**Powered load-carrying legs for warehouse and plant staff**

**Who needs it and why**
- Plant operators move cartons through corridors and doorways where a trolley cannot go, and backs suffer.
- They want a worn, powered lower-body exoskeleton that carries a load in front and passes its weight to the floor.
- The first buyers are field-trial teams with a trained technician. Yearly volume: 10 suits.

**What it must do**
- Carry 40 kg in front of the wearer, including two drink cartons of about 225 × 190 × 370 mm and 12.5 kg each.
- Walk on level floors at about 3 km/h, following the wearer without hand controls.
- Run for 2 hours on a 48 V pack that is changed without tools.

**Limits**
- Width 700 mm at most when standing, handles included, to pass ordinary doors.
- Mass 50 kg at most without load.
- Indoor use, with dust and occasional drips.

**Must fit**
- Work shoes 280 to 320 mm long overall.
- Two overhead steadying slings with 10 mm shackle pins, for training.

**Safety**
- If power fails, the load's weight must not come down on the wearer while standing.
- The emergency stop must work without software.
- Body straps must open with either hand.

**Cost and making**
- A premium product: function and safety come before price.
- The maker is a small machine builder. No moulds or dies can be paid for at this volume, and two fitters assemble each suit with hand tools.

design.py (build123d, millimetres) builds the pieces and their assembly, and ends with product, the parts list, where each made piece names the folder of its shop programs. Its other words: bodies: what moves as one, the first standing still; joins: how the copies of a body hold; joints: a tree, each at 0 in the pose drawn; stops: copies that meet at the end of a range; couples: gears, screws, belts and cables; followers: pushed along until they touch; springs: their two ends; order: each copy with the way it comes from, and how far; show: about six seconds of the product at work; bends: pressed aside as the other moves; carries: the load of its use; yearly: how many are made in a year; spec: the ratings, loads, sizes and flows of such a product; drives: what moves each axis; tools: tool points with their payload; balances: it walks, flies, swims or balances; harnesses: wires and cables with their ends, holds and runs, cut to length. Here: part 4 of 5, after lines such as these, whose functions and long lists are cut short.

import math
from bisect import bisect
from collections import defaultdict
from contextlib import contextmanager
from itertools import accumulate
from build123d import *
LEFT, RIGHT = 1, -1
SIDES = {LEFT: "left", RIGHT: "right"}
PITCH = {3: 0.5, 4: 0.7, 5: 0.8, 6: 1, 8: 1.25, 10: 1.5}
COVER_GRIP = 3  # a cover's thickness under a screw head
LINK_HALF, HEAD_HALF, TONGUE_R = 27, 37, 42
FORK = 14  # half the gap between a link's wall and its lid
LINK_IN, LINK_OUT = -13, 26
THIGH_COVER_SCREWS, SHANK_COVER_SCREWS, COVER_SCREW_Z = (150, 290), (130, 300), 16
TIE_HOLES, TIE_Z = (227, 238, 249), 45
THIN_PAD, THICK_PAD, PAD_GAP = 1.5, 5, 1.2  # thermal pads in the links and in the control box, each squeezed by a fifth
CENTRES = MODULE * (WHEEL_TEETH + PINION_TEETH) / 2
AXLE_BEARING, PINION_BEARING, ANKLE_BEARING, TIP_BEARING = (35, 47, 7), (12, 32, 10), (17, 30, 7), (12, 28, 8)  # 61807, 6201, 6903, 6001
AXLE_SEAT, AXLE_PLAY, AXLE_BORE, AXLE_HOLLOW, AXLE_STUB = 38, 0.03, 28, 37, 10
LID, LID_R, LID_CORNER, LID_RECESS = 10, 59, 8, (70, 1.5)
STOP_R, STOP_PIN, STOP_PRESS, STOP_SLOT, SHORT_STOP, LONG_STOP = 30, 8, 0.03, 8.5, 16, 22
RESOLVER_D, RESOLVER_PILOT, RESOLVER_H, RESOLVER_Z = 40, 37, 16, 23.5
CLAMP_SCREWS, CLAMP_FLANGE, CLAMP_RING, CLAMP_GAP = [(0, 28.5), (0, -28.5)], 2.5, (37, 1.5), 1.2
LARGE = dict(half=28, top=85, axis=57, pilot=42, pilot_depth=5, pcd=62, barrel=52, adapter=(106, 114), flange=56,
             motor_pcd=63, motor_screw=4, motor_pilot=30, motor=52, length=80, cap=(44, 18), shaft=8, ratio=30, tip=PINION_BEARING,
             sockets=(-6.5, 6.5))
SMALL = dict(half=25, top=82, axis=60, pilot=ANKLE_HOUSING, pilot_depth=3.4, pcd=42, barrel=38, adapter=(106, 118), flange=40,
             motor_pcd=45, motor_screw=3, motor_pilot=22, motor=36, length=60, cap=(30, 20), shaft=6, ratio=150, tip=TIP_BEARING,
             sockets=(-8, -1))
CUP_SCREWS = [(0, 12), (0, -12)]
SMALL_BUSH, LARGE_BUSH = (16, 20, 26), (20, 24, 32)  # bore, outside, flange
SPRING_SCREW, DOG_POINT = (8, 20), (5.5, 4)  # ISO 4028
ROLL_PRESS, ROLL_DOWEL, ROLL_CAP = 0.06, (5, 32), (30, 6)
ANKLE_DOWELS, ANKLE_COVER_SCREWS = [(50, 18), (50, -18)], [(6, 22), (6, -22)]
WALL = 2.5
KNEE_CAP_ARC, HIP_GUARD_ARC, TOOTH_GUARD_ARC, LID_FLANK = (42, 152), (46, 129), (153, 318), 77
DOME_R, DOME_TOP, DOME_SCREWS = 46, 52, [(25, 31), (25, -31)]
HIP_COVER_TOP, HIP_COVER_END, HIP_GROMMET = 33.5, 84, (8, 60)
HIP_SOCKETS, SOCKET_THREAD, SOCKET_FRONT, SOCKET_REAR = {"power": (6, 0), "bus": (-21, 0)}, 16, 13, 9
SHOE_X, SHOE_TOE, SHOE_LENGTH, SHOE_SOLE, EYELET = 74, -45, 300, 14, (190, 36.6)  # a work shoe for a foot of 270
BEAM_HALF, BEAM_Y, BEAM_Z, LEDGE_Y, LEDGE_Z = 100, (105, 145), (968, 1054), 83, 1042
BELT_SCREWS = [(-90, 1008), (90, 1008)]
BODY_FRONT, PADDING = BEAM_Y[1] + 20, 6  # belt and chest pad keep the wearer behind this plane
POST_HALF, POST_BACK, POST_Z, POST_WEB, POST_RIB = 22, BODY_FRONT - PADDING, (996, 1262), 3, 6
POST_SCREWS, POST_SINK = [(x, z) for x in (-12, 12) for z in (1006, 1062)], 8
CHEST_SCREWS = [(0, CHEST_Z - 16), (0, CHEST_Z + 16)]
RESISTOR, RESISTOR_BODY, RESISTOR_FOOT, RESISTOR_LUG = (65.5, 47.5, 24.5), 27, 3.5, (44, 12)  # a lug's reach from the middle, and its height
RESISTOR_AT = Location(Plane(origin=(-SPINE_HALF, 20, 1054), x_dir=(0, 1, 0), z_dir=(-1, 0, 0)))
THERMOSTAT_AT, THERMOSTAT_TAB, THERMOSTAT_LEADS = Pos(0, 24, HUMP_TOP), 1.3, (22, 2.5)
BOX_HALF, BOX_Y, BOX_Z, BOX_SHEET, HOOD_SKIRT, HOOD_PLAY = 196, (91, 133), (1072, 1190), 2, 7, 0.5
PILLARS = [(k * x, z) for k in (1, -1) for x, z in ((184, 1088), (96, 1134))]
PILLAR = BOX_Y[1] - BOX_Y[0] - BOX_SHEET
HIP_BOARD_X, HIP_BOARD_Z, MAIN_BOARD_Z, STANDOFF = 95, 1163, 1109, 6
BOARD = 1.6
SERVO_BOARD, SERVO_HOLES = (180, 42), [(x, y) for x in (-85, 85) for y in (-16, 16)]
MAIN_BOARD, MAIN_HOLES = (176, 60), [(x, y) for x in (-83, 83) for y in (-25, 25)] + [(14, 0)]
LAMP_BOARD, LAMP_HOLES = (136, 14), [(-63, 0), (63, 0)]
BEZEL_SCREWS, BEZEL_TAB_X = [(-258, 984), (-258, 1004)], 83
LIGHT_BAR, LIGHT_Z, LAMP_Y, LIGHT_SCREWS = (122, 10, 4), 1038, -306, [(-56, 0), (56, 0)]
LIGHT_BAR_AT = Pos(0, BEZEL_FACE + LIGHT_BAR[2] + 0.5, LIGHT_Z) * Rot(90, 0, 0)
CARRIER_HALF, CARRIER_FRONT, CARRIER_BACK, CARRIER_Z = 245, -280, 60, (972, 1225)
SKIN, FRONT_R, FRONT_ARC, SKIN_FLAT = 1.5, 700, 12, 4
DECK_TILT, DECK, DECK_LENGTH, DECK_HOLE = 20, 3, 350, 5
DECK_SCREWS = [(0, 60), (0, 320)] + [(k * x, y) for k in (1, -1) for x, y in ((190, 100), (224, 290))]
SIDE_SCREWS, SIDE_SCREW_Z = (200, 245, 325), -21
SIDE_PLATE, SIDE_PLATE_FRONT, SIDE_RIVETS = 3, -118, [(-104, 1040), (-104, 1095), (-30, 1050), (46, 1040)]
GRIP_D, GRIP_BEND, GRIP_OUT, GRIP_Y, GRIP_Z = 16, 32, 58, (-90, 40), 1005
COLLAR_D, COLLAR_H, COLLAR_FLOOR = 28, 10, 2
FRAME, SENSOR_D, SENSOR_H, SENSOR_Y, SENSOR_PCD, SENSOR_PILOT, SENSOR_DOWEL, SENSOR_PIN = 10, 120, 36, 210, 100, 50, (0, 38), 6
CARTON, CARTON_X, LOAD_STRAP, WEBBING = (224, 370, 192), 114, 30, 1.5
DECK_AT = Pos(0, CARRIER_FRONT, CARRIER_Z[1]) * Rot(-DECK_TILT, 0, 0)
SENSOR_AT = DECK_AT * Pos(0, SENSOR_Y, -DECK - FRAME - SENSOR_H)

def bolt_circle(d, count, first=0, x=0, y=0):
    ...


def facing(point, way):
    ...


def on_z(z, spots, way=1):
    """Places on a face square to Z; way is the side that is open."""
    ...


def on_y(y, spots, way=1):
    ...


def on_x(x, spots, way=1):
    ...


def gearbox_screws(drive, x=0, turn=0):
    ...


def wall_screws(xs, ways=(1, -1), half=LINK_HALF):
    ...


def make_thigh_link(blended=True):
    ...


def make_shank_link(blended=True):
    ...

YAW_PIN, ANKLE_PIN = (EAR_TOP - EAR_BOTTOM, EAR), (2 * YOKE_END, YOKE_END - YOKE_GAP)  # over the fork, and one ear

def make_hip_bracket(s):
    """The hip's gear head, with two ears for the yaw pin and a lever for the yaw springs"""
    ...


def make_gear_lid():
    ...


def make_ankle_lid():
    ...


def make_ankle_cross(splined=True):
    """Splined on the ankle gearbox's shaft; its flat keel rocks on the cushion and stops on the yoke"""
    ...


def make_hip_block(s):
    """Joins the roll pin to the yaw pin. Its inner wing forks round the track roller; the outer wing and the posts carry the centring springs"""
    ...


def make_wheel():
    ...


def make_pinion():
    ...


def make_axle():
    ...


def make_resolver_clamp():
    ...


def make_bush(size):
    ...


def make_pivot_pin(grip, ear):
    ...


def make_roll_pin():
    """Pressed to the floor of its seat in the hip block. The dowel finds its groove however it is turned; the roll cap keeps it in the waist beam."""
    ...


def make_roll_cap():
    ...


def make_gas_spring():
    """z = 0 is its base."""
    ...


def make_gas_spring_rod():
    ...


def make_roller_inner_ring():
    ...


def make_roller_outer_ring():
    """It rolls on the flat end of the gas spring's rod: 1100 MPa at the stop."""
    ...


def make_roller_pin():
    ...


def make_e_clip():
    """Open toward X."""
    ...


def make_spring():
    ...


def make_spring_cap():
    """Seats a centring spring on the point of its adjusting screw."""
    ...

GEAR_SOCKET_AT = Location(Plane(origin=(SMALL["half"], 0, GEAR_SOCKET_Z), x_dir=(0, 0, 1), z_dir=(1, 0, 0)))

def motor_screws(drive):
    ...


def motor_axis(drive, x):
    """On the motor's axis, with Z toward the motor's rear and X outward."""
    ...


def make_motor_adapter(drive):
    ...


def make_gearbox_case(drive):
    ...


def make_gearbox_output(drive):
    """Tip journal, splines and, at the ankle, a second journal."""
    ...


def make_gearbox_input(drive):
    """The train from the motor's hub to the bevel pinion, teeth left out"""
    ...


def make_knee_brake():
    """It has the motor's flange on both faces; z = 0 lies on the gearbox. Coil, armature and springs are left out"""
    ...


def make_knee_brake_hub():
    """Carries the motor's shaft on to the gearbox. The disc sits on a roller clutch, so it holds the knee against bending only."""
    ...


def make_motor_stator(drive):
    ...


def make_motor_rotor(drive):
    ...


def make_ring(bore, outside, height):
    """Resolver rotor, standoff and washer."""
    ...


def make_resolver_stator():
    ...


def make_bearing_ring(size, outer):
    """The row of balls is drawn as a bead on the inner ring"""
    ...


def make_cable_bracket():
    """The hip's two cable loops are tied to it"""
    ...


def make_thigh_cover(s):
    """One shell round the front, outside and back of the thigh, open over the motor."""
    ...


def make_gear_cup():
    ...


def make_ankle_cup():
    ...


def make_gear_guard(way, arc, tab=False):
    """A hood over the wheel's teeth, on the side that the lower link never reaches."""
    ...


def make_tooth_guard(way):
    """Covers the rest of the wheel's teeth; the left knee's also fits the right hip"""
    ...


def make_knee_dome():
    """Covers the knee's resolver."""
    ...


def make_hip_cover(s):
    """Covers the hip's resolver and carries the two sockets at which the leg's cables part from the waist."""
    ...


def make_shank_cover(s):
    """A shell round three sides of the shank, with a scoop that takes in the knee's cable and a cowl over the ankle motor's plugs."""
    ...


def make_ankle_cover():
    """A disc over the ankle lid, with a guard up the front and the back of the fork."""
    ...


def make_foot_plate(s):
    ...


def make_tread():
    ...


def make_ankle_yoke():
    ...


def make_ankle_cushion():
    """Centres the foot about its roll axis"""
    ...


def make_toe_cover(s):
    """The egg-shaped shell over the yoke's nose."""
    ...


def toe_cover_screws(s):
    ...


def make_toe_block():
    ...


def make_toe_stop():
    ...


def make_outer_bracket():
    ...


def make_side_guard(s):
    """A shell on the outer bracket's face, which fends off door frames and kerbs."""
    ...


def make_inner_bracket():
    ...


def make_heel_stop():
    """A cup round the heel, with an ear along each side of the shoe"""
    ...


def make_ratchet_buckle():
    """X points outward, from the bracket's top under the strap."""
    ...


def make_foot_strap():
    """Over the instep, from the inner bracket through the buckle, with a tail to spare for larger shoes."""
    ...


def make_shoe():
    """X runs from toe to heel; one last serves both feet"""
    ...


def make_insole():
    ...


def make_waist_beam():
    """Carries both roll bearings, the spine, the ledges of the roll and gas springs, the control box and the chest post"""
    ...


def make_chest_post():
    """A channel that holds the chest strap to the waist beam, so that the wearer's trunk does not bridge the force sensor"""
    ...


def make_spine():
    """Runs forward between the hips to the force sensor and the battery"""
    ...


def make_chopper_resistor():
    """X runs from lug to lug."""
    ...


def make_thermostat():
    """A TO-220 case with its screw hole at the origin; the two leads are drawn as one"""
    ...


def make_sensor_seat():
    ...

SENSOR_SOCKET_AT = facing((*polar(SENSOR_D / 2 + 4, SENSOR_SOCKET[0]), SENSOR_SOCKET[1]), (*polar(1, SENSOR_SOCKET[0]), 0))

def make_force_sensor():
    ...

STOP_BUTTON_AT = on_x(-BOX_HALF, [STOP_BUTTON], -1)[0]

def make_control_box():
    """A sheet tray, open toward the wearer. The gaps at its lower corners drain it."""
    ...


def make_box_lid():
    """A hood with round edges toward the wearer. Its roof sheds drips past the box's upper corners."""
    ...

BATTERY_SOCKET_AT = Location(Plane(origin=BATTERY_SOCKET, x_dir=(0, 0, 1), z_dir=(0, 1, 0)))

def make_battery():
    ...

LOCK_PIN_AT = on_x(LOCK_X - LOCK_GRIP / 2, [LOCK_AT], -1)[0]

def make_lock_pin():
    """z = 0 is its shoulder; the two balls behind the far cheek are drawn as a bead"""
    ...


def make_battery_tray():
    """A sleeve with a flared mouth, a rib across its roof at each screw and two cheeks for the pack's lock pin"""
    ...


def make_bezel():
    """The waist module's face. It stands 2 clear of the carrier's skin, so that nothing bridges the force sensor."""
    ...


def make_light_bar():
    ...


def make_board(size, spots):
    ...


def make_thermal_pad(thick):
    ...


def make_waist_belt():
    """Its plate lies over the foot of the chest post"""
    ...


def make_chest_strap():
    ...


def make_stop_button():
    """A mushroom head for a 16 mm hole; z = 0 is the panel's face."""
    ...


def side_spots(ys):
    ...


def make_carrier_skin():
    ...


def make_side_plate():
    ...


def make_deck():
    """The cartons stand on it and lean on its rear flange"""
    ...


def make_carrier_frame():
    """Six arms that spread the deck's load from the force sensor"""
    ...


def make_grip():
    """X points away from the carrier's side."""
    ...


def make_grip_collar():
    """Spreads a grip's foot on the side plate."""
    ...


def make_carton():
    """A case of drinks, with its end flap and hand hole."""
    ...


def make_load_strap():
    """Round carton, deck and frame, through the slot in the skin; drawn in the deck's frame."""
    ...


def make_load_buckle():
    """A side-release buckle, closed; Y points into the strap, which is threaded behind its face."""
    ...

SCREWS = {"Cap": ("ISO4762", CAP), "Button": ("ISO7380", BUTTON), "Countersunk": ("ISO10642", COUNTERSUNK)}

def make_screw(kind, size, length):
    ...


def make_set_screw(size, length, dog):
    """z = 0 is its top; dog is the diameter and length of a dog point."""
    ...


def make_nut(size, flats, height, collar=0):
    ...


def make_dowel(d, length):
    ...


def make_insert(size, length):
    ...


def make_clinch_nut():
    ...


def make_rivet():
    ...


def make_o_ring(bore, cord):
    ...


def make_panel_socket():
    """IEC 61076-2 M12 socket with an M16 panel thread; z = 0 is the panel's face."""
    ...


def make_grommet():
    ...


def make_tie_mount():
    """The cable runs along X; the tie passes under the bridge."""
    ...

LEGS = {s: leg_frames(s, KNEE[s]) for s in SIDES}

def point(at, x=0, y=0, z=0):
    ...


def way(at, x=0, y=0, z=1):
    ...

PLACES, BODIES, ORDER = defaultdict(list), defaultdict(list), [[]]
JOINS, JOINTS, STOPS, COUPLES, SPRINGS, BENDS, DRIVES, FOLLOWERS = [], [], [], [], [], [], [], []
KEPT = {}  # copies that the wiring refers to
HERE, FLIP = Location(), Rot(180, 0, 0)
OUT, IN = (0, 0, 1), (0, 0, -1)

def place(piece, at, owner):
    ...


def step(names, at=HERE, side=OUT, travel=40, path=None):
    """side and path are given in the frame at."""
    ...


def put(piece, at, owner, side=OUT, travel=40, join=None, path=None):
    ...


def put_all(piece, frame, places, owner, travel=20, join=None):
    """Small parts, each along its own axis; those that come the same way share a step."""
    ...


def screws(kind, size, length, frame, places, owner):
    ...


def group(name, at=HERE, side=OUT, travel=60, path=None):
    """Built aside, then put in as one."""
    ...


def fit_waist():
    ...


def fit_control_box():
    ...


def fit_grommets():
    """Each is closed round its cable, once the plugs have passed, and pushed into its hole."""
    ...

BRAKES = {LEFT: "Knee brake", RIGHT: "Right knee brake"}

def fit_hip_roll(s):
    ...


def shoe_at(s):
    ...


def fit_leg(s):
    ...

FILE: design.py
def fit_leg_covers(s):
    side, leg = SIDES[s], LEGS[s]
    thigh, shank, foot = f"{side} thigh", f"{side} shank", f"{side} foot"
    hip = f"{side} hip bracket"
    with group(f"{side} hip cover", leg["hip"], travel=30):
        put(f"{side.title()} hip cover", leg["hip"], hip)
        for name, spot in HIP_SOCKETS.items():
            at = leg["hip"] * Pos(*spot, HIP_COVER_END)
            KEPT[s, name] = (put(f"{name.title()} socket", at, hip), at)
            put("Socket nut", at * Pos(0, 0, -COVER_GRIP) * FLIP, hip)
    screws("Cap", 3, 10, leg["hip"], on_z(LINK_OUT + 4, DOME_SCREWS), hip)
    put(f"{side.title()} thigh cover", leg["thigh"], thigh, travel=120)
    screws("Button", 3, 8, leg["thigh"], wall_screws(THIGH_COVER_SCREWS, [-s], LINK_HALF + COVER_GRIP), thigh)
    put("Gear cup", leg["thigh"], thigh, travel=90)
    screws("Button", 3, 8, leg["thigh"] * Pos(CENTRES, 0, 0), on_z(LARGE["top"] + COVER_GRIP, CUP_SCREWS), thigh)
    put(f"{side.title()} shank cover", leg["shank"], shank, travel=100)
    screws("Button", 3, 8, leg["shank"], wall_screws(SHANK_COVER_SCREWS, [-s], LINK_HALF + COVER_GRIP), shank)
    put("Ankle cup", leg["shank"], shank, travel=70)
    screws("Button", 3, 8, leg["shank"], on_z(SMALL["top"] + COVER_GRIP, CUP_SCREWS), shank)
    put("Ankle cover", leg["shank"], shank, IN, 50)
    screws("Button", 3, 8, leg["shank"], on_z(-FORK - LID - 3, ANKLE_COVER_SCREWS, -1), shank)
    put(f"{side.title()} toe cover", leg["foot"], foot, (0, -1, 1), 50)
    screws("Button", 3, 8, leg["foot"], toe_cover_screws(s), foot)


LAMP_BOARD_AT = Pos(0, LAMP_Y + BOARD, LIGHT_Z) * Rot(90, 0, 0)


def fit_bezel():
    with group("bezel", side=(0, -1, 0)):
        bezel = put("Bezel", HERE, "waist")
        put_all("Insert M3", HERE, on_y(LAMP_Y, [(x, LIGHT_Z) for x, _ in LAMP_HOLES]), "waist", join=(bezel, "press"))
        put_all("Insert M3", LIGHT_BAR_AT, on_z(0, LIGHT_SCREWS), "waist", join=(bezel, "press"))
        put("Light bar", LIGHT_BAR_AT, "waist")
        screws("Button", 3, 8, LIGHT_BAR_AT, on_z(LIGHT_BAR[2], LIGHT_SCREWS), "waist")
        KEPT["lamps"] = put("Lamp board", LAMP_BOARD_AT, "waist", IN)
        screws("Button", 3, 6, LAMP_BOARD_AT, on_z(0, LAMP_HOLES, -1), "waist")
    screws("Button", 4, 8, HERE, [p for s in SIDES for p in on_x(s * (BEZEL_TAB_X + 3), BEZEL_SCREWS, s)], "waist")
    put("Battery", HERE, "waist", (0, -1, 0), 200)
    put("Lock pin", LOCK_PIN_AT, "waist", travel=34, join=("Battery tray-1", "snap"))  # its balls sink when its button is pressed


def fit_carrier():
    put("Box lid", HERE, "waist", (0, 1, 0), 50)
    screws("Button", 4, 8, HERE, on_y(BOX_Y[1] + WALL, PILLARS), "waist")
    put("Carrier frame", DECK_AT * Pos(0, 0, -DECK - FRAME), "waist")
    screws("Countersunk", 8, 20, SENSOR_AT, on_z(SENSOR_H + FRAME, bolt_circle(SENSOR_PCD, 6)), "waist")
    inside, outside = CARRIER_HALF - SKIN, CARRIER_HALF + SIDE_PLATE
    with group("carrier", travel=280):
        with group("deck"):
            deck = put("Deck", DECK_AT, "waist")
            put_all("Clinch nut M5", HERE, [p for s in SIDES for p in on_x(s * (inside - DECK), side_spots(SIDE_SCREWS), -s)], "waist", join=(deck, "press"))
        put("Carrier skin", HERE, "waist", (0, -1, 0), 350)
        for s in SIDES:
            put("Side plate", Location(Plane.YZ.offset(CARRIER_HALF if s == LEFT else -outside)), "waist", (0, 0, s))
            put_all("Rivet", HERE, on_x(s * outside, SIDE_RIVETS, s), "waist")
            screws("Button", 5, 12, HERE, on_x(s * outside, side_spots(SIDE_SCREWS), s), "waist")
            put_all("Grip collar", HERE, on_x(s * outside, [(y, GRIP_Z) for y in GRIP_Y], s), "waist")
            put("Grip", Pos(s * (outside + COLLAR_FLOOR), sum(GRIP_Y) / 2, GRIP_Z) * Rot(0, 0, 90 - 90 * s), "waist", (1, 0, 0))
            for at in on_x(s * inside, [(y, GRIP_Z) for y in GRIP_Y], -s):
                step([place("Button screw M6x16", at, "waist")], path=[(-24 * s, 0, 0), (0, 0, -60)])
    screws("Countersunk", 4, 10, DECK_AT, on_z(0, DECK_SCREWS), "waist")
    with group("chest post", side=(0, 1, 0)):
        put("Chest post", HERE, "waist")
        put("Chest strap", HERE, "waist", (0, 1, 0))
        screws("Button", 4, 8, HERE, on_y(POST_BACK - POST_WEB, CHEST_SCREWS, -1), "waist")
    screws("Cap", 5, 16, HERE, on_y(POST_BACK - POST_SINK, POST_SCREWS), "waist")
    put("Waist belt", HERE, "waist", (0, 1, 0))
    step([place("Button screw M6x16", at, "waist") for at in on_y(BEAM_Y[1] + 4, BELT_SCREWS)], path=[(0, 60, 0), (0, 0, 300)])
    for s in SIDES:
        at = DECK_AT * Pos(s * CARTON_X, 0, 0)
        put("Carton", at * Pos(0, DECK_LENGTH - CARTON[1], 0), "waist", travel=200, join=(deck, "rests"))
        strap = place("Load strap", at, "waist")
        ORDER[-1].append({"put": [strap], "in_place": "threaded"})
        JOINS.append([strap, deck, "tie"])
        buckle = place("Load buckle", at * Pos(0, DECK_LENGTH - CARTON[1] - WEBBING, 0), "waist")
        ORDER[-1].append({"put": [buckle], "along": strap})
        JOINS.append([strap, buckle, "tie"])  # each of the strap's two ends is laced through one half of the buckle


fit_waist()
for leg_side in SIDES:
    with group(f"{SIDES[leg_side]} leg", path=[(0, -50, 0), (150 * leg_side, 0, 0)]):
        fit_leg(leg_side)
    fit_hip_roll(leg_side)
fit_control_box()
fit_bezel()
for leg_side in SIDES:
    fit_leg_covers(leg_side)
fit_grommets()
fit_carrier()


# ---------------------------------------------------------------- wiring

SERVO_SOCKETS = {"J7": (-86, 0), "J5": (-78.5, 0), "J4": (-71, 0), "J2": (-62.5, 0), "J1": (-53, 0), "J8": (-73, 14.5), "J3": (62, 0), "J9": (73, 0),
                 "J6": (85.5, 0)}
MAIN_SOCKETS = {"J1": (-79.5, 6), "J2": (-68, -24), "J3": (68, -24), "J4": (-82, -13.5), "J5": (82, -13.5), "J6": (82, 13), "J7": (73, 24), "J8": (82, 0),
                "J9": (33, 23), "J10": (-68, 24), "J11": (-4, 24)}
LAMP_SOCKET = (-16, 0)
BUS_NETS = ["+12V", "GND", "CAN_AH", "CAN_AL", "CAN_BH", "CAN_BL", "STOP_A", "STOP_B"]
SENSOR_NETS, SENSOR_PINS = ["+12V", "GND", "CAN_AH", "CAN_AL"], (1, 3, 2, 4)  # their pins in the sensor's M8 socket, to CiA 303-1
STOP_NETS = ["STOP_FEED", "STOP_A", "STOP_FEED", "STOP_B"]
CHOPPER_NETS = ["CHOP_FEED", "+12V_AUX", "STOP_FEED", "CHOP"]
BRAKE_NETS, INSOLE_NETS = ["COIL_FEED", "COIL"], ["+3V3", "TOE", "HEEL"]


def resolver_nets(which):
    return [f"{which}_EXC", "GND", f"{which}_SIN", f"{which}_MID", f"{which}_COS", f"{which}_MID"]


# Rails:
#   48 V   battery, 30 A and 55 A for 2 s, with its own fuse and on/off button; its lead has XT60 pins toward the pack and sockets toward the board
#          -> two DC relays in series, the second with a pre-charge path -> four 15 A fuses, each ahead of XT30 plugs and AWG16:
#          one for each hip, 8.5 A, and one for each knee with its ankle, 12.5 A, which also passes an M12 power plug. A leg draws 15 A in all, 27 A for 2 s.
#   12 V   two 0.5 A converters on the main board, ahead of the relays: one for the servo boards' logic and the force sensor, 0.44 A,
#          one for stop circuit, controller and lamps, 0.46 A
#   3.3 V  made from 12 V on each board
# Loads and inputs:
#   six motors           the bridge of their servo board, J3, by MR30 plugs and AWG18; 8.5 A steady, 25 A for a second (ankle: 4 and 10 A)
#   two knee brakes      J9 of the knee's board, 48 V 0.125 A, by 100 V plugs. They fall in at a stop, a blown fuse, a flat pack or a lost plug, and then keep
#                        the knees from bending: the load stays on the legs. No winding is shorted, so a lifted leg still swings, straightens and is set down.
#   six motor resolvers  J6 of their board, screened cable, with the winding's thermistor
#   six joint resolvers  J7 of their board, twisted leads (hip, knee) or screened cable (ankle)
#   two insoles          J8 of the ankle's board, by a plug pair on the foot
#   force sensor         J6 of the main board, on bus line A
#   light bar            J7 of the main board
#   stop button          J8 of the main board: each contact feeds one relay's coil and one stop line in the bus cables. Either line takes the supply
#                        from all six bridges' gate drivers and from both brakes, without software
#   chopper resistor     J9 of the main board, behind a 5 A fuse: from 58 V it burns what the motors feed back, 700 W at most and 100 W on average
#   its thermostat       J9 too, in series with the stop button
HARNESSES = []
LEG_AMPS, DRIVE_AMPS, ANKLE_AMPS, CHOPPER_AMPS, BRAKE_AMPS = 15, 8.5, 4, 5, 0.125
COLOURS = ["red", "black", "yellow", "blue", "white", "green", "grey", "brown"]


def on_board(key, ref, **more):
    return {"board": KEPT[key], "ref": ref, **more}


def on_unit(unit, by, at, **more):
    return {"on": unit, "by": by, "at": point(at), "out": way(at), "row": way(at, 0, 1, 0), **more}


def tied(key, d, **more):
    """A bundle of that diameter, on a tie mount's bridge."""
    mount, at = KEPT[key]
    return {"tie": mount, "at": point(at, z=3.6 + d / 2), "along": way(at, 1, 0, 0), **more}


def gripped(key):
    copy, at = KEPT[key]
    return {"by": copy, "at": point(at, z=-0.5), "along": way(at), "after": copy}


def power_pair(first, second, amps, rail="+48V", pins=((1, 1), (2, 2))):
    return [[net, f"{first}.{a}", f"{second}.{b}", f"AWG16 silicone {colour}", amps] for (a, b), net, colour in zip(pins, ("GND", rail), ("black", "red"))]


def phases(amps):
    return [[net, f"bridge.{k}", f"motor.{k}", f"AWG18 silicone {colour}", amps] for k, net, colour in zip((1, 2, 3), "UVW", COLOURS)]


def fine_wires(first, second, nets, gauge=28, amps=0.05):
    return [[net, f"{first}.{k}", f"{second}.{k}", f"AWG{gauge} PTFE {colour}", amps] for k, (net, colour) in enumerate(zip(nets, COLOURS), 1)]


def screened(first, second, nets, d, amps=0.05, pins=range(1, 9)):
    """The first two cores are the supply or the excitation. A resolver's seventh is the screen's drain, its eighth the thermistor's."""
    cores = [[net, str(k), str(pin), colour, amps if k < 3 else 0.02] for k, (net, pin, colour) in enumerate(zip(nets, pins, COLOURS), 1)]
    return {"kind": f"{len(nets)}x0.08 screened twisted-pair robot cable", "d": d, "from": first, "to": second, "cores": cores}


def bus(first, second):
    return screened(first, second, BUS_NETS, 3.9, 0.3)


def resolver_cable(first, second, which):
    return screened(first, second, resolver_nets(which) + ["GND"] + ["HEAT"] * (which == "M"), 3.2)


def harness(name, after, ends, runs, holds=None, wires=(), cables=()):
    HARNESSES.append({"name": name.capitalize(), "after": after, "ends": ends, "holds": holds or {}, "runs": runs, "wires": list(wires),
                      "cables": list(cables)})


def motor_ends(s, joint, **more):
    drive, board = KEPT[s, joint], (s, f"{joint} board")
    power, signal = (drive["rear"] * Pos(x, 0, 0) for x in (SMALL if joint == "ankle" else LARGE)["sockets"])
    return {"motor": on_unit(drive["motor"], "MR30", power, **more), "bridge": on_board(board, "J3"),
            "rotor": on_unit(drive["motor"], "JST GH 8", signal, **more), "angle": on_board(board, "J6", keyed="label")}


def resolver_end(s, joint, **more):
    stator, at = KEPT[s, joint]["resolver"]
    return on_unit(stator, "JST GH 6", at, keyed="label", **more)


def on_link(s, link):
    """Points given as up the link, forward, outward."""
    return lambda x, forward, z: point(LEGS[s][link], x, s * forward, z)


def wire_hip(s):
    """The motor's leads are bound to its case with glass cloth tape."""
    side, board, thigh, hip, at = SIDES[s], (s, "hip board"), on_link(s, "thigh"), on_link(s, "hip"), KEPT[s, "hip"]["at"]
    after, cover, (power, leg, line) = "@control box", f"@{side} hip cover", ("J10", "J2", "J4") if s == LEFT else ("J11", "J3", "J5")
    feed, pillar = ["main", 105, [96, 127, 1150], "hip"], {}
    if s == RIGHT:  # the longer lead is bound crosswise to a pillar on its way
        x, z = PILLARS[-1]
        feed = ["main", 112, [-14, 126, 1138], "pillar", 70, "hip"]
        pillar = {"pillar": {"by": "tape", "on": KEPT["pillars"][-1], "at": [x, 126, z + 7.2], "along": [1, 0, 0]}}
    harness(f"{side} power feed", after, {"main": on_board("main", power, keyed="gender"), "hip": on_board(board, "J1", keyed="gender")},
            [feed], pillar, power_pair("main", "hip", DRIVE_AMPS, f"+48V_{side.upper()}_HIP>+48V"))
    harness(f"{side} bus feed", after, {"main": on_board("main", line), "hip": on_board(board, "J4")},
            [{"via": ["main", 125, [s * 108, 110, 1124], [s * 150, 112, 1142], "hip"], "cover": "twisted"}], wires=fine_wires("main", "hip", BUS_NETS, 26))
    harness(f"{side} hip drive", after, motor_ends(s, "hip"),
            [["motor", 95, point(at, 236, s * 16, 52), point(at, 210, s * 33, 58), "fork"],
             ["rotor", 145, point(at, 236, s * 18, 64), point(at, 208, s * 35, 66), "fork"],
             {"via": ["fork", 80, "flange", 105, "tie", 200, [s * 150, 70, 975], "grommet", 140, [s * 126, 122, 1140], "roof"],
              "cover": "braid"},
             ["roof", 65, [s * 50, 126, 1170], "bridge"], ["roof", 95, [s * 30, 124, 1176], "angle"]],
            {"fork": {"by": "tape", "on": KEPT[s, "hip"]["motor"], "at": point(at, 178, s * 28.5, LARGE["axis"] + 8), "along": way(at, 1, 0, 0)},
             "flange": tied((s, "hip flange"), 7), "tie": tied((s, "hip gearbox"), 7), "grommet": gripped((s, "drive")), "roof": tied((s, "box roof"), 7)},
            phases(DRIVE_AMPS), [resolver_cable("angle", "rotor", "M")])
    rear = {name: on_unit(KEPT[s, name][0], "solder", KEPT[s, name][1] * Pos(0, 0, -SOCKET_REAR) * FLIP, pitch=pitch) for name, pitch in (("power", 3), ("bus", 1.4))}
    harness(f"{side} leg feed", after,
            {"power out": on_board("main", leg, keyed="label"), "bus out": on_board(board, "J5"), "gear": on_board(board, "J7"), "joint": resolver_end(s, "hip"), **rear},
            [["power out", 130, [s * 96, 128, 1088], [s * 146, 126, 1100], "box"], {"via": ["bus out", 105, [s * 168, 122, 1140], "box"], "cover": "twisted"},
             {"via": ["gear", 110, [s * 174, 125, 1140], "box"], "cover": "twisted"},
             {"via": ["box", 215, [s * 176, 104, 990], [s * 146, 82, 934], "hip"], "cover": "braid"},
             ["hip", 48, "power"], {"via": ["hip", 62, "bus"], "cover": "twisted"}, {"via": ["hip", 90, "joint"], "cover": "twisted"}],
            {"box": gripped((s, "feed")), "hip": gripped((s, "hip cover"))},
            power_pair("power out", "power", DRIVE_AMPS + ANKLE_AMPS, f"+48V_{side.upper()}_LEG", ((1, 3), (2, 1)))
            + fine_wires("bus out", "bus", BUS_NETS, 26) + fine_wires("gear", "joint", resolver_nets("G")))
    loops = (("power", "M12 power 4", "J1", sum(TIE_HOLES[:2]) / 2, 6.4, [290, hip(-50, 18, 188), thigh(256, 30, 150)],
              [110, thigh(216, 34, 22), thigh(200, 20, 17), thigh(176, 8, 23)], {"wires": power_pair("hip", "knee", DRIVE_AMPS + ANKLE_AMPS, pins=((3, 1), (1, 2)))}),
             ("bus", "M12 8", "J4", sum(TIE_HOLES[1:]) / 2, 4.7, [250, hip(-64, 20, 176), thigh(264, 30, 140)],
              [148, thigh(228, 34, 20), thigh(212, 14, 17), thigh(166, -12, 20)], {"cables": [bus("hip", "knee")]}))
    for name, plug, ref, x, d, loop, in_thigh, cores in loops:
        shell, shell_at = KEPT[s, name]
        harness(f"{side} hip {name} loop", KEPT[s, "cable bracket"],
                {"hip": on_unit(shell, plug, shell_at * Pos(0, 0, SOCKET_FRONT), after=cover), "knee": on_board((s, "knee board"), ref)},
                [{"via": ["hip", *loop, "tie"], "cover": "sleeve"}, ["tie", *in_thigh, "knee"]],
                {"tie": {"tie": KEPT[s, "cable bracket"], "at": thigh(x, LINK_HALF + BOX_SHEET + d / 2, TIE_Z), "along": way(LEGS[s]["thigh"])}}, **cores)


def wire_knee(s):
    """Every lead is plugged into the board while the thigh's channel is still open; the drive then goes on over them."""
    side, board, below, thigh, shank = SIDES[s], (s, "knee board"), (s, "ankle board"), on_link(s, "thigh"), on_link(s, "shank")
    early, after, later = KEPT[s, "cable bracket"], KEPT[s, "knee rear"][0], dict(after=KEPT[s, "shank rear"][0])
    harness(f"{side} knee motor", early, motor_ends(s, "knee", after=after),
            [{"via": ["motor", 85, thigh(326, 0, 38), thigh(296, 0, 26), "bridge"], "cover": "braid"},
             ["rotor", 104, thigh(330, -10, 50), thigh(310, -8, 25), "angle"]],
            wires=phases(DRIVE_AMPS), cables=[resolver_cable("angle", "rotor", "M")])
    harness(f"{side} knee brake", early, {"brake": on_unit(KEPT[s, "brake"][0], "JST PH 2", KEPT[s, "brake"][1], after=after), "coil": on_board(board, "J9")},
            [{"via": ["brake", 140, thigh(200, -36, 44), thigh(220, -26, 18), thigh(266, -12, 20), "coil"], "cover": "twisted"}],
            wires=fine_wires("coil", "brake", BRAKE_NETS, 26, BRAKE_AMPS))
    harness(f"{side} knee resolver", early, {"joint": resolver_end(s, "knee", after=after), "gear": on_board(board, "J7")},
            [{"via": ["joint", 90, thigh(26, -18, 46), thigh(48, -31, 52), "tie", 90, thigh(108, -29, 38), thigh(124, -14, 24), "gear"], "cover": "twisted"}],
            {"tie": tied((s, "knee rear"), 2.4, after=after)}, fine_wires("gear", "joint", resolver_nets("G")))
    harness(f"{side} knee link", early,
            {"power out": on_board(board, "J2", keyed="gender"), "bus out": on_board(board, "J5"), "power in": on_board(below, "J1", keyed="gender", **later),
             "bus in": on_board(below, "J4", **later)},
            [["power out", 95, thigh(138, 14, 28), thigh(114, 27, 38), "above"], ["bus out", 95, thigh(128, 12, 24), thigh(112, 28, 38), "above"],
             {"via": ["above", 230, thigh(44, 32, 60), thigh(0, 8, 62), shank(384, 0, 60), shank(356, 0, 42), "below"], "cover": "braid"},
             ["below", 78, shank(296, 13, 27), "wall"], ["wall", 95, shank(198, 8, 26), "power in"], ["wall", 118, shank(186, 15, 22), "bus in"]],
            {"above": tied((s, "knee front"), 7.4, **later), "below": tied((s, "shank top"), 7.4, **later), "wall": tied((s, "shank upper wall"), 6.8, **later)},
            power_pair("power out", "power in", ANKLE_AMPS), [bus("bus out", "bus in")])


def wire_ankle(s):
    """As at the knee, the board is plugged before the drive goes on. The insole parts at the foot, so that shoes can be changed."""
    side, board, shank, drive, foot = SIDES[s], (s, "ankle board"), on_link(s, "shank"), KEPT[s, "ankle"], LEGS[s]["foot"]
    early, after = KEPT[s, "shank rear"][0], f"@{side} foot"
    harness(f"{side} ankle motor", early, motor_ends(s, "ankle", after=after),
            [{"via": ["motor", 100, shank(240, -1, 40), shank(276, -2, 31), "bridge"], "cover": "braid"},
             ["rotor", 145, shank(244, -4, 47), shank(294, -9, 33), "angle"]],
            wires=phases(ANKLE_AMPS), cables=[resolver_cable("angle", "rotor", "M")])
    harness(f"{side} ankle resolver", early,
            {"joint": on_unit(drive["gearbox"], "JST GH 7", drive["at"] * GEAR_SOCKET_AT, after=after), "gear": on_board(board, "J7")},
            [["joint", 85, shank(70, 8, 30), "wall", 58, shank(128, 10, 22), "gear"]], {"wall": tied((s, "shank lower wall"), 3.4)},
            cables=[resolver_cable("gear", "joint", "G")])
    pair = lambda mate, k: {"by": "JST SM 3", "mates": f"{side.title()} {mate}", "body": f"{side} foot", "at": point(foot, 0, 114, 22), "out": way(foot, 0, k, 0),
                            "row": way(foot), "after": after}
    harness(f"{side} insole", early, {"socket": pair("insole lead.plug", -1), "input": on_board(board, "J8")},
            [{"via": ["socket", 30, "foot", 220, point(foot, s * 10, 92, 120), "shank"], "cover": "sleeve"},
             {"via": ["shank", 104, shank(92, -9, 28), shank(126, -10, 16), "input"], "cover": "twisted"}],
            {"foot": tied((s, "foot"), 2.8, after=after), "shank": tied((s, "shank rear"), 2.8)}, fine_wires("input", "socket", INSOLE_NETS, 26))
    exit_at = shoe_at(s) * facing((EYELET[0], s * EYELET[1], SHOE_SOLE + 1), (0, s, 0))
    harness(f"{side} insole lead", after, {"insole": on_unit(KEPT[s, "insole"], "lead", exit_at, pitch=1), "plug": pair("insole.socket", 1)},
            [{"via": ["insole", 50, "plug"], "cover": "sleeve"}], wires=fine_wires("plug", "insole", INSOLE_NETS, 26))


def wire_waist():
    box_holds = lambda s, d: {"box": tied((s, "box front"), d), "grommet": gripped((s, "front"))}
    harness("battery lead", "Battery-1", {"pack": on_unit("Battery-1", "XT60", BATTERY_SOCKET_AT), "main": on_board("main", "J1")},
            [{"via": ["pack", 95, "front", 83, "rear", 104, [30, 74, 1066], "box", 90, [120, 70, 1106], "grommet"], "cover": "braid"}, ["grommet", 49, "main"]],
            {"front": tied((LEFT, "spine front"), 9), "rear": tied((LEFT, "spine rear"), 9), **box_holds(LEFT, 9)},
            [[net, f"pack.{k}", f"main.{k}", f"AWG12 silicone {colour}", 2 * LEG_AMPS] for k, net, colour in ((1, "GND", "black"), (2, "BAT", "red"))])
    harness("sensor and lamps", "@bezel",
            {"sensor": on_unit("Force sensor-1", "M8 4", SENSOR_AT * SENSOR_SOCKET_AT), "force": on_board("main", "J6"),
             "lamps": on_board("lamps", "J1"), "light": on_board("main", "J7")},
            [["sensor", 120, "box"],
             {"via": ["lamps", 70, "nose", 98, "middle", 100, "front", 75, [-12, -24, 1078], "rear", 125, [-22, 56, 1096], "box"], "cover": "twisted"},
             {"via": ["box", 90, [-120, 70, 1114], "grommet"], "cover": "sleeve"}, ["grommet", 92, [-112, 126, 1116], "force"], ["grommet", 95, "light"]],
            {"nose": tied("spine nose", 1.8), "middle": tied("spine middle", 1.8), "front": tied((RIGHT, "spine front"), 1.8),
             "rear": tied((RIGHT, "spine rear"), 1.8), **box_holds(RIGHT, 4.6)},
            fine_wires("light", "lamps", ["+12V_AUX", "LAMP"], 26), [screened("force", "sensor", SENSOR_NETS, 3.2, 0.1, SENSOR_PINS)])
    (reach, level), (tip, height) = RESISTOR_LUG, THERMOSTAT_LEADS
    lugs = {name: on_unit("Chopper resistor-1", "solder", RESISTOR_AT * Pos(k * (reach - 2), 0, level + 2)) for name, k in (("front", -1), ("rear", 1))}
    leads = Location(Plane(origin=(0, tip, height), x_dir=(0, 0, 1), z_dir=(0, 1, 0)))
    harness("chopper", "@control box", {**lugs, "heat": on_unit("Thermostat-1", "solder", THERMOSTAT_AT * leads, pitch=5), "main": on_board("main", "J9")},
            [["front", 145, [-44, 0, 1058], [-42, 60, 1070], "box"], ["rear", 65, "box"], {"via": ["heat", 95, "box"], "cover": "twisted"},
             {"via": ["box", 55, [-96, 74, 1092], "grommet"], "cover": "sleeve"}, ["grommet", 115, [-98, 120, 1100], [-54, 126, 1122], "main"]],
            {"box": tied("box chopper", 5), "grommet": gripped("chopper")},
            [[net, f"main.{k}", end, wire, amps] for k, (net, (end, wire, amps)) in enumerate(zip(CHOPPER_NETS, (
                ("front.1", "AWG18 silicone red", CHOPPER_AMPS), ("heat.1", "AWG22 PTFE yellow", 0.4), ("heat.2", "AWG22 PTFE blue", 0.4),
                ("rear.1", "AWG18 silicone black", CHOPPER_AMPS))), 1)])
    harness("stop button", KEPT[RIGHT, "hip board"],
            {"button": on_unit("Stop button-1", "solder", STOP_BUTTON_AT * Pos(0, 0, -28) * FLIP, pitch=3), "main": on_board("main", "J8")},
            [{"via": ["button", 95, [-120, 112, 1118], "main"], "cover": "twisted"}], wires=fine_wires("main", "button", STOP_NETS, 26))


wire_waist()
for leg_side in SIDES:
    wire_hip(leg_side)
    wire_knee(leg_side)
    wire_ankle(leg_side)


# ---------------------------------------------------------------- list of pieces

STRONG, PLATE, SHEET = "aluminium 7075-T6", "aluminium 6061-T6", "aluminium 5052-H32"
GEAR_STEEL, PIN_STEEL = "case-hardening steel 16MnCr5", "alloy steel 42CrMo4"  # the second is bought quenched and tempered
ANODISED, GREY = "anodised aluminium", "#a6a8ad paint"
LARGE_GEARBOX = "right-angle planetary gearbox 30:1, 60 N m peak, splined shaft, sealed and greased"
SMALL_GEARBOX = "right-angle planetary gearbox 150:1, 35 N m, 70 N m peak, splined shaft, sealed and greased, with output resolver"
LARGE_MOTOR = "brushless servo motor 52 mm, 48 V 400 W, 0.8 N m, 2.4 N m peak, 0.3 ohm, with resolver and thermistor"
SMALL_MOTOR = "brushless servo motor 36 mm, 48 V 160 W, 0.25 N m, 0.8 N m peak, with resolver and thermistor"
KNEE_BRAKE = {s: f"spring-applied flange brake 56 mm with one-way hub, holds {hand} seen from the motor, 1.3 N m, released by 48 V 6 W"
              for s, hand in ((LEFT, "clockwise"), (RIGHT, "anticlockwise"))}
TRACK_ROLLER = "needle track roller NATV5-X-PP 5x16x12, cylindrical, sealed, 6.5 kN static"
PACK = "lithium-ion battery pack 13S3P 48 V 10.5 Ah 30 A, 55 A for 2 s, with protection, thermistor, pre-charge, fuse, on/off button and female XT60"
RESOLVER = "pancake resolver 40 mm, with socket"
GAS_SPRING = "nitrogen gas spring ISO 11901, 19 x 50, stroke 10, 1700 N at rest, 2800 N at full stroke"


def made(name, material, finish):
    return {name: {"folder": name.lower().replace(" ", "_"), "material": material, "finish": finish}}


def bought(name, finish, material, grams, **more):
    return {"bought": name, "finish": finish, "material": material, "grams": grams, **more}


def threads(places, d, length, pitch=None, male=False):
    return [{"male": male, "d": d, "pitch": pitch or PITCH[d], "from": point(at), "to": point(at, z=-length)} for at in places]


def gearbox_threads(drive):
    face = motor_axis(drive, drive["adapter"][0])
    mounting = on_z(LINK_OUT, gearbox_screws(drive), -1) if drive is SMALL else []
    return (threads(mounting, 5, 11) + threads(on_z(drive["top"], CUP_SCREWS), 3, 7)
            + threads([face * Pos(*p) for p in motor_screws(drive)], drive["motor_screw"], 8))


PIECES = {
    **made("Waist beam", STRONG, ANODISED),
    **made("Spine", STRONG, ANODISED),
    **made("Chest post", STRONG, ANODISED),
    **made("Sensor seat", STRONG, ANODISED),
    **made("Left hip block", STRONG, ANODISED),
    **made("Right hip block", STRONG, ANODISED),
    **made("Thigh link", STRONG, ANODISED),
    **made("Shank link", STRONG, ANODISED),
    **made("Gear lid", STRONG, ANODISED),
    **made("Ankle lid", STRONG, ANODISED),
    **made("Ankle cross", STRONG, ANODISED),
    **made("Ankle yoke", STRONG, ANODISED),
    **made("Carrier frame", STRONG, ANODISED),
    **made("Left hip bracket", STRONG, ANODISED),
    **made("Right hip bracket", STRONG, ANODISED),
    **made("Outer bracket", PLATE, ANODISED),
    **made("Inner bracket", PLATE, ANODISED),
    **made("Toe stop", PLATE, ANODISED),
    **made("Toe block", PLATE, ANODISED),
    **made("Resolver clamp", PLATE, ANODISED),
    **made("Grip", PLATE, ANODISED),
    **made("Grip collar", PLATE, ANODISED),
    **made("Large motor adapter", PLATE, ANODISED),
    **made("Small motor adapter", PLATE, ANODISED),
    **made("Left foot plate", PLATE, ANODISED),
    **made("Right foot plate", PLATE, ANODISED),
    **made("Deck", SHEET, "aluminium"),
    **made("Carrier skin", SHEET, "aluminium"),
    **made("Side plate", SHEET, "aluminium"),
    **made("Cable bracket", SHEET, "aluminium"),
    **made("Control box", SHEET, "dark grey paint"),
    **made("Box lid", "PA12", "black plastic"),
    **made("Left hip cover", "PA12", "dark grey paint"),
    **made("Right hip cover", "PA12", "dark grey paint"),
    **made("Wheel", GEAR_STEEL, "steel"),
    **made("Pinion", GEAR_STEEL, "steel"),
    **made("Axle", PIN_STEEL, "steel"),
    **made("Roll pin", PIN_STEEL, "blackened steel"),
    **made("Roll cap", PIN_STEEL, "blackened steel"),
    **made("Yaw pin", PIN_STEEL, "blackened steel"),
    **made("Ankle pin", PIN_STEEL, "blackened steel"),
    **made("Pivot bush", "phosphor bronze", "bronze"),
    **made("Roll bush", "phosphor bronze", "bronze"),
    **made("Centring spring", "spring steel", "steel"),
    **made("Spring cap", "phosphor bronze", "bronze"),
    **made("Left thigh cover", "PA12", GREY),
    **made("Right thigh cover", "PA12", GREY),
    **made("Left shank cover", "PA12", GREY),
    **made("Right shank cover", "PA12", GREY),
    **made("Left toe cover", "PA12", GREY),
    **made("Right toe cover", "PA12", GREY),
    **made("Left side guard", "PA12", GREY),
    **made("Right side guard", "PA12", GREY),
    **made("Left knee cap", "PA12", GREY),
    **made("Right knee cap", "PA12", GREY),
    **made("Left hip guard", "PA12", GREY),
    **made("Right hip guard", "PA12", GREY),
    **made("Left tooth guard", "PA12", GREY),
    **made("Right tooth guard", "PA12", GREY),
    **made("Gear cup", "PA12", GREY),
    **made("Knee dome", "PA12", GREY),
    **made("Ankle cup", "PA12", GREY),
    **made("Ankle cover", "PA12", GREY),
    **made("Bezel", "PA12", GREY),
    **made("Battery tray", "PA12", "black plastic"),
    **made("Heel stop", "PA12", "black plastic"),
    **made("Light bar", "acrylic", "#19e68c plastic"),
    **made("Tread", "rubber NR", "black rubber"),
    **made("Ankle cushion", "rubber NBR", "black rubber"),
    **made("Servo board", "FR4", "green plastic"),
    **made("Main board", "FR4", "green plastic"),
    **made("Lamp board", "FR4", "green plastic"),
    "Large gearbox": bought(LARGE_GEARBOX, "black paint", "aluminium", 900, threads=gearbox_threads(LARGE)),
    "Large gearbox output": bought(LARGE_GEARBOX, "steel", "steel", 200),
    "Large gearbox input": bought(LARGE_GEARBOX, "steel", "steel", 200),
    "Large motor": bought(LARGE_MOTOR, "black paint", "aluminium", 700),
    "Large motor rotor": bought(LARGE_MOTOR, "steel", "steel", 220),
    **{BRAKES[s]: bought(KNEE_BRAKE[s], "black paint", "steel", 210) for s in SIDES},
    **{f"{BRAKES[s]} hub": bought(KNEE_BRAKE[s], "steel", "steel", 45) for s in SIDES},
    "Small gearbox": bought(SMALL_GEARBOX, "black paint", "aluminium", 580, threads=gearbox_threads(SMALL)),
    "Small gearbox output": bought(SMALL_GEARBOX, "steel", "steel", 160),
    "Small gearbox input": bought(SMALL_GEARBOX, "steel", "steel", 120),
    "Small motor": bought(SMALL_MOTOR, "#77716a paint", "aluminium", 290),
    "Small motor rotor": bought(SMALL_MOTOR, "steel", "steel", 80),
    "Resolver stator": bought(RESOLVER, "steel", "steel", 48),
    "Resolver rotor": bought(RESOLVER, "steel", "steel", 22),
    "Axle bearing outer ring": bought("ball bearing 61807-2RS 35x47x7", "steel", "bearing steel 100Cr6", 19),
    "Pinion bearing outer ring": {"bought": "BEARING 6201"},
    "Ankle bearing outer ring": {"bought": "BEARING 6903"},
    "Tip bearing outer ring": {"bought": "BEARING 6001"},
    "Axle bearing inner ring": bought("ball bearing 61807-2RS 35x47x7", "steel", "bearing steel 100Cr6", 10),
    "Pinion bearing inner ring": {"bought": "BEARING 6201"},
    "Ankle bearing inner ring": {"bought": "BEARING 6903"},
    "Tip bearing inner ring": {"bought": "BEARING 6001"},
    "Gas spring": bought(GAS_SPRING, "blackened steel", "steel", 45, threads=threads([HERE], 6, 10)),
    "Gas spring rod": bought(GAS_SPRING, "steel", "steel", 22),
    "Track roller outer ring": bought(TRACK_ROLLER, "steel", "bearing steel 100Cr6", 9),
    "Track roller inner ring": bought(TRACK_ROLLER, "steel", "bearing steel 100Cr6", 6),
    "Roller pin": bought("hardened and ground hinge pin 5 x 20, with head and clip groove", "steel", "bearing steel 100Cr6", 4),
    "E-clip 3.2": {"bought": "DIN6799 3.2"},
    "Force sensor": bought("six-axis force sensor 2 kN 200 N m, overload stops for 10 kN 1000 N m, 12 V, CAN", "aluminium", "aluminium", 850,
        threads=threads(on_z(0, bolt_circle(SENSOR_PCD, 6), -1) + on_z(SENSOR_H, bolt_circle(SENSOR_PCD, 6)), 8, 15)),
    "Battery": bought(PACK, "#eeeef2 plastic", "PC-ABS V0", 2250),
    "Chopper resistor": bought("aluminium-housed braking resistor 4.7 ohm, 100 W on a heat sink", "#b8973f paint", "aluminium", 115),
    "Thermostat": bought("bimetal thermostat TO-220, opens at 70 C, 48 V 0.5 A", "black plastic", "PPS", 2),
    "Lock pin": bought("ball-lock pin 6 x 25 with button handle", "steel", "stainless steel 304", 20),
    "Short stop pin": bought("hardened and ground oversize dowel pin 8.03 x 16", "steel", "bearing steel 100Cr6", 6),
    "Long stop pin": bought("hardened and ground oversize dowel pin 8.03 x 22", "steel", "bearing steel 100Cr6", 9),
    "O-ring": {"bought": "ORING 37x1.5"},
    "Stop button": bought("emergency stop button 16 mm, two break contacts, 24 V 1 A", "red plastic", "PA6", 22,
        threads=threads([HERE], 16, 10, 1, male=True)),
    "Stop button nut": bought("panel nut M16x1", "black plastic", "PA6", 1, threads=threads([Pos(0, 0, 4)], 16, 4, 1)),
    "Shoe": bought("slip-on work shoe, size 27, 300 mm overall", "#2b2623 leather", "leather", 340),
    "Sensor insole": bought("force-sensing insole, 270 mm, two zones, with lead", "dark grey plastic", "foam", 40),
    "Ratchet buckle": bought("ratchet buckle clip for an 18 mm ladder strap", "aluminium", "aluminium", 45),
    "Foot strap": bought("ladder strap 18 mm", "black plastic", "TPU", 10),
    "Waist belt": bought("padded waist belt with two quick-release buckles and mounting plate", "black plastic", "PA6", 340),
    "Chest strap": bought("padded chest strap with two quick-release buckles and mounting plate", "black plastic", "PA6", 220,
        threads=threads(on_y(POST_BACK, CHEST_SCREWS, -1), 4, PADDING)),
    "Carton": bought("carton of 24 drink bottles", "#dcc8a0 paint", "card", 12500, prop=True),
    "Load strap": bought("polyester webbing 30 mm, with a sewn keeper", "#9a9ca6 fabric", "fabric", 40),
    "Load buckle": bought("side-release buckle 30 mm", "black plastic", "acetal (POM)", 16),
    "Power socket": bought("M12 power panel socket, L-coded, 63 V 16 A", "nickel", "brass", 20, threads=threads([HERE], SOCKET_THREAD, SOCKET_REAR, 1.5, male=True)),
    "Bus socket": bought("M12 panel socket, A-coded, 8 pins", "nickel", "brass", 18, threads=threads([HERE], SOCKET_THREAD, SOCKET_REAR, 1.5, male=True)),
    "Socket nut": bought("panel nut M16x1.5", "nickel", "brass", 3, threads=threads([Pos(0, 0, 3)], SOCKET_THREAD, 3, 1.5)),
    "Grommet": bought("split strain-relief grommet 7 mm for a 20 mm hole", "black rubber", "rubber", 3),
    "Tie mount": bought("self-adhesive cable tie mount 12 x 12", "black plastic", "ABS", 0.4),
    "Pillar": bought("hexagon spacer M4 x 40, tapped", "aluminium", "aluminium", 4, threads=threads([Pos(0, 0, PILLAR)], 4, PILLAR)),
    "Spring screw": bought("dog point set screw ISO 4028 M8x20 with locking patch", "blackened steel", "steel", 5, threads=threads([HERE], 8, 16, male=True)),
    "Washer M10": {"bought": "ISO7089 M10"},
    "Lock nut M10": {"bought": "ISO7040 M10"},
    "Dowel 4x16": {"bought": "ISO2338 4x16"},
    "Dowel 5x32": {"bought": "ISO2338 5x32"},
    "Dowel 6x14": {"bought": "ISO2338 6x14"},
    "Insert M3": {"bought": "INSERT M3x4"},
    "Insert M4": {"bought": "INSERT M4x6"},
    "Standoff M3x6": {"bought": "STANDOFF M3x6"},
    "Clinch nut M5": {"bought": "CLINCH M5"},
    "Rivet": {"bought": "RIVET 4x4.5"},
    "Thermal pad": bought("self-adhesive thermal pad 18 x 36 x 1.5", "grey rubber", "rubber", 3),
    "Thick thermal pad": bought("self-adhesive thermal pad 18 x 36 x 5", "grey rubber", "rubber", 9),
    **{name: {"bought": f"{SCREWS[name.split()[0]][0]} {name.split()[-1]}"} for name in PLACES if name.split()[0] in SCREWS},
}


def copies(piece, shape):
    return [at * shape for at in PLACES[piece]]


if __name__ == "__main__":
    assembly = Compound(children=[
        *copies("Waist beam", make_waist_beam()),  # Waist beam
        *copies("Spine", make_spine()),  # Spine
        *copies("Chest post", make_chest_post()),  # Chest post
        *copies("Sensor seat", make_sensor_seat()),  # Sensor seat
        *copies("Left hip block", make_hip_block(LEFT)),  # Left hip block
        *copies("Right hip block", make_hip_block(RIGHT)),  # Right hip block
        *copies("Thigh link", make_thigh_link()),  # Thigh link
        *copies("Shank link", make_shank_link()),  # Shank link
        *copies("Gear lid", make_gear_lid()),  # Gear lid
        *copies("Ankle lid", make_ankle_lid()),  # Ankle lid
        *copies("Ankle cross", make_ankle_cross()),  # Ankle cross
        *copies("Ankle yoke", make_ankle_yoke()),  # Ankle yoke
        *copies("Carrier frame", make_carrier_frame()),  # Carrier frame
        *copies("Left hip bracket", make_hip_bracket(LEFT)),  # Left hip bracket
        *copies("Right hip bracket", make_hip_bracket(RIGHT)),  # Right hip bracket
        *copies("Outer bracket", make_outer_bracket()),  # Outer bracket
        *copies("Inner bracket", make_inner_bracket()),  # Inner bracket
        *copies("Toe stop", make_toe_stop()),  # Toe stop
        *copies("Toe block", make_toe_block()),  # Toe block
        *copies("Resolver clamp", make_resolver_clamp()),  # Resolver clamp
        *copies("Grip", make_grip()),  # Grip
        *copies("Grip collar", make_grip_collar()),  # Grip collar
        *copies("Large motor adapter", make_motor_adapter(LARGE)),  # Large motor adapter
        *copies("Small motor adapter", make_motor_adapter(SMALL)),  # Small motor adapter
        *copies("Left foot plate", make_foot_plate(LEFT)),  # Left foot plate
        *copies("Right foot plate", make_foot_plate(RIGHT)),  # Right foot plate
        *copies("Deck", make_deck()),  # Deck
        *copies("Carrier skin", make_carrier_skin()),  # Carrier skin
        *copies("Side plate", make_side_plate()),  # Side plate
        *copies("Cable bracket", make_cable_bracket()),  # Cable bracket

        *copies("Control box", make_control_box()),  # Control box
        *copies("Box lid", make_box_lid()),  # Box lid
        *copies("Left hip cover", make_hip_cover(LEFT)),  # Left hip cover
        *copies("Right hip cover", make_hip_cover(RIGHT)),  # Right hip cover
        *copies("Wheel", make_wheel()),  # Wheel
        *copies("Pinion", make_pinion()),  # Pinion
        *copies("Axle", make_axle()),  # Axle
        *copies("Roll pin", make_roll_pin()),  # Roll pin
        *copies("Roll cap", make_roll_cap()),  # Roll cap
        *copies("Yaw pin", make_pivot_pin(*YAW_PIN)),  # Yaw pin
        *copies("Ankle pin", make_pivot_pin(*ANKLE_PIN)),  # Ankle pin
        *copies("Pivot bush", make_bush(SMALL_BUSH)),  # Pivot bush
        *copies("Roll bush", make_bush(LARGE_BUSH)),  # Roll bush
        *copies("Centring spring", make_spring()),  # Centring spring
        *copies("Spring cap", make_spring_cap()),  # Spring cap
        *copies("Left thigh cover", make_thigh_cover(LEFT)),  # Left thigh cover
        *copies("Right thigh cover", make_thigh_cover(RIGHT)),  # Right thigh cover
        *copies("Left shank cover", make_shank_cover(LEFT)),  # Left shank cover
        *copies("Right shank cover", make_shank_cover(RIGHT)),  # Right shank cover
        *copies("Left toe cover", make_toe_cover(LEFT)),  # Left toe cover
        *copies("Right toe cover", make_toe_cover(RIGHT)),  # Right toe cover
        *copies("Left side guard", make_side_guard(LEFT)),  # Left side guard
        *copies("Right side guard", make_side_guard(RIGHT)),  # Right side guard
        *copies("Left knee cap", make_gear_guard(LEFT, KNEE_CAP_ARC, tab=True)),  # Left knee cap
        *copies("Right knee cap", make_gear_guard(RIGHT, KNEE_CAP_ARC, tab=True)),  # Right knee cap
        *copies("Left hip guard", make_gear_guard(-LEFT, HIP_GUARD_ARC)),  # Left hip guard
        *copies("Right hip guard", make_gear_guard(-RIGHT, HIP_GUARD_ARC)),  # Right hip guard
        *copies("Left tooth guard", make_tooth_guard(LEFT)),  # Left tooth guard
        *copies("Right tooth guard", make_tooth_guard(RIGHT)),  # Right tooth guard
        *copies("Gear cup", make_gear_cup()),  # Gear cup
        *copies("Knee dome", make_knee_dome()),  # Knee dome
        *copies("Ankle cup", make_ankle_cup()),  # Ankle cup
        *copies("Ankle cover", make_ankle_cover()),  # Ankle cover
        *copies("Bezel", make_bezel()),  # Bezel
        *copies("Battery tray", make_battery_tray()),  # Battery tray
        *copies("Heel stop", make_heel_stop()),  # Heel stop
        *copies("Light bar", make_light_bar()),  # Light bar
        *copies("Tread", make_tread()),  # Tread
        *copies("Ankle cushion", make_ankle_cushion()),  # Ankle cushion
        *copies("Servo board", make_board(SERVO_BOARD, SERVO_HOLES)),  # Servo board
        *copies("Main board", make_board(MAIN_BOARD, MAIN_HOLES)),  # Main board
        *copies("Lamp board", make_board(LAMP_BOARD, LAMP_HOLES)),  # Lamp board
        *copies("Large gearbox", make_gearbox_case(LARGE)),  # Large gearbox
        *copies("Large gearbox output", make_gearbox_output(LARGE)),  # Large gearbox output
        *copies("Large gearbox input", make_gearbox_input(LARGE)),  # Large gearbox input
        *copies("Large motor", make_motor_stator(LARGE)),  # Large motor
        *copies("Large motor rotor", make_motor_rotor(LARGE)),  # Large motor rotor
        *copies("Knee brake", make_knee_brake()),  # Knee brake
        *copies("Knee brake hub", make_knee_brake_hub()),  # Knee brake hub
        *copies("Right knee brake", make_knee_brake()),  # Right knee brake
        *copies("Right knee brake hub", make_knee_brake_hub()),  # Right knee brake hub
        *copies("Small gearbox", make_gearbox_case(SMALL)),  # Small gearbox
        *copies("Small gearbox output", make_gearbox_output(SMALL)),  # Small gearbox output
        *copies("Small gearbox input", make_gearbox_input(SMALL)),  # Small gearbox input
        *copies("Small motor", make_motor_stator(SMALL)),  # Small motor
        *copies("Small motor rotor", make_motor_rotor(SMALL)),  # Small motor rotor
        *copies("Resolver stator", make_resolver_stator()),  # Resolver stator
        *copies("Resolver rotor", make_ring(AXLE_STUB, 20, RESOLVER_H)),  # Resolver rotor
        *copies("Axle bearing outer ring", make_bearing_ring(AXLE_BEARING, outer=True)),  # Axle bearing outer ring
        *copies("Pinion bearing outer ring", make_bearing_ring(PINION_BEARING, outer=True)),  # Pinion bearing outer ring
        *copies("Ankle bearing outer ring", make_bearing_ring(ANKLE_BEARING, outer=True)),  # Ankle bearing outer ring
        *copies("Tip bearing outer ring", make_bearing_ring(TIP_BEARING, outer=True)),  # Tip bearing outer ring
        *copies("Axle bearing inner ring", make_bearing_ring(AXLE_BEARING, outer=False)),  # Axle bearing inner ring
        *copies("Pinion bearing inner ring", make_bearing_ring(PINION_BEARING, outer=False)),  # Pinion bearing inner ring
        *copies("Ankle bearing inner ring", make_bearing_ring(ANKLE_BEARING, outer=False)),  # Ankle bearing inner ring
        *copies("Tip bearing inner ring", make_bearing_ring(TIP_BEARING, outer=False)),  # Tip bearing inner ring
        *copies("Gas spring", make_gas_spring()),  # Gas spring
        *copies("Gas spring rod", make_gas_spring_rod()),  # Gas spring rod
        *copies("Track roller outer ring", make_roller_outer_ring()),  # Track roller outer ring
        *copies("Track roller inner ring", make_roller_inner_ring()),  # Track roller inner ring
        *copies("Roller pin", make_roller_pin()),  # Roller pin
        *copies("E-clip 3.2", make_e_clip()),  # E-clip 3.2
        *copies("Force sensor", make_force_sensor()),  # Force sensor
        *copies("Battery", make_battery()),  # Battery
        *copies("Chopper resistor", make_chopper_resistor()),  # Chopper resistor
        *copies("Thermostat", make_thermostat()),  # Thermostat
        *copies("Lock pin", make_lock_pin()),  # Lock pin
        *copies("Short stop pin", make_dowel(STOP_PIN + STOP_PRESS, SHORT_STOP)),  # Short stop pin
        *copies("Long stop pin", make_dowel(STOP_PIN + STOP_PRESS, LONG_STOP)),  # Long stop pin
        *copies("O-ring", make_o_ring(*CLAMP_RING)),  # O-ring
        *copies("Stop button", make_stop_button()),  # Stop button
        *copies("Stop button nut", make_nut(16, 19, 4)),  # Stop button nut
        *copies("Shoe", make_shoe()),  # Shoe
        *copies("Sensor insole", make_insole()),  # Sensor insole
        *copies("Ratchet buckle", make_ratchet_buckle()),  # Ratchet buckle
        *copies("Foot strap", make_foot_strap()),  # Foot strap
        *copies("Waist belt", make_waist_belt()),  # Waist belt
        *copies("Chest strap", make_chest_strap()),  # Chest strap
        *copies("Carton", make_carton()),  # Carton
        *copies("Load strap", make_load_strap()),  # Load strap
        *copies("Load buckle", make_load_buckle()),  # Load buckle
        *copies("Power socket", make_panel_socket()),  # Power socket
        *copies("Bus socket", make_panel_socket()),  # Bus socket
        *copies("Socket nut", make_nut(SOCKET_THREAD, 19, 3)),  # Socket nut
        *copies("Grommet", make_grommet()),  # Grommet
        *copies("Tie mount", make_tie_mount()),  # Tie mount
        *copies("Pillar", make_nut(4, 7, PILLAR)),  # Pillar
        *copies("Spring screw", make_set_screw(*SPRING_SCREW, DOG_POINT)),  # Spring screw
        *copies("Washer M10", make_ring(10.5, 20, 2)),  # Washer M10
        *copies("Lock nut M10", make_nut(10, 16, 8.4, 3)),  # Lock nut M10
        *copies("Dowel 4x16", make_dowel(4, 16)),  # Dowel 4x16
        *copies("Dowel 5x32", make_dowel(*ROLL_DOWEL)),  # Dowel 5x32
        *copies("Dowel 6x14", make_dowel(6, 14)),  # Dowel 6x14
        *copies("Insert M3", make_insert(3, 4)),  # Insert M3
        *copies("Insert M4", make_insert(4, 6)),  # Insert M4
        *copies("Standoff M3x6", make_ring(3, 4.2, STANDOFF)),  # Standoff M3x6
        *copies("Clinch nut M5", make_clinch_nut()),  # Clinch nut M5
        *copies("Rivet", make_rivet()),  # Rivet
        *copies("Thermal pad", make_thermal_pad(THIN_PAD)),  # Thermal pad
        *copies("Thick thermal pad", make_thermal_pad(THICK_PAD)),  # Thick thermal pad
        *copies("Button screw M3x6", make_screw("Button", 3, 6)),  # Button screw M3x6
        *copies("Button screw M3x8", make_screw("Button", 3, 8)),  # Button screw M3x8
        *copies("Button screw M4x8", make_screw("Button", 4, 8)),  # Button screw M4x8
        *copies("Button screw M4x10", make_screw("Button", 4, 10)),  # Button screw M4x10
        *copies("Button screw M5x12", make_screw("Button", 5, 12)),  # Button screw M5x12
        *copies("Button screw M6x16", make_screw("Button", 6, 16)),  # Button screw M6x16
        *copies("Cap screw M3x6", make_screw("Cap", 3, 6)),  # Cap screw M3x6
        *copies("Cap screw M3x10", make_screw("Cap", 3, 10)),  # Cap screw M3x10
        *copies("Cap screw M3x25", make_screw("Cap", 3, 25)),  # Cap screw M3x25
        *copies("Cap screw M4x12", make_screw("Cap", 4, 12)),  # Cap screw M4x12
        *copies("Cap screw M4x20", make_screw("Cap", 4, 20)),  # Cap screw M4x20
        *copies("Cap screw M4x40", make_screw("Cap", 4, 40)),  # Cap screw M4x40
        *copies("Cap screw M5x16", make_screw("Cap", 5, 16)),  # Cap screw M5x16
        *copies("Cap screw M5x25", make_screw("Cap", 5, 25)),  # Cap screw M5x25
        *copies("Cap screw M6x16", make_screw("Cap", 6, 16)),  # Cap screw M6x16
        *copies("Cap screw M8x25", make_screw("Cap", 8, 25)),  # Cap screw M8x25
        *copies("Cap screw M8x30", make_screw("Cap", 8, 30)),  # Cap screw M8x30
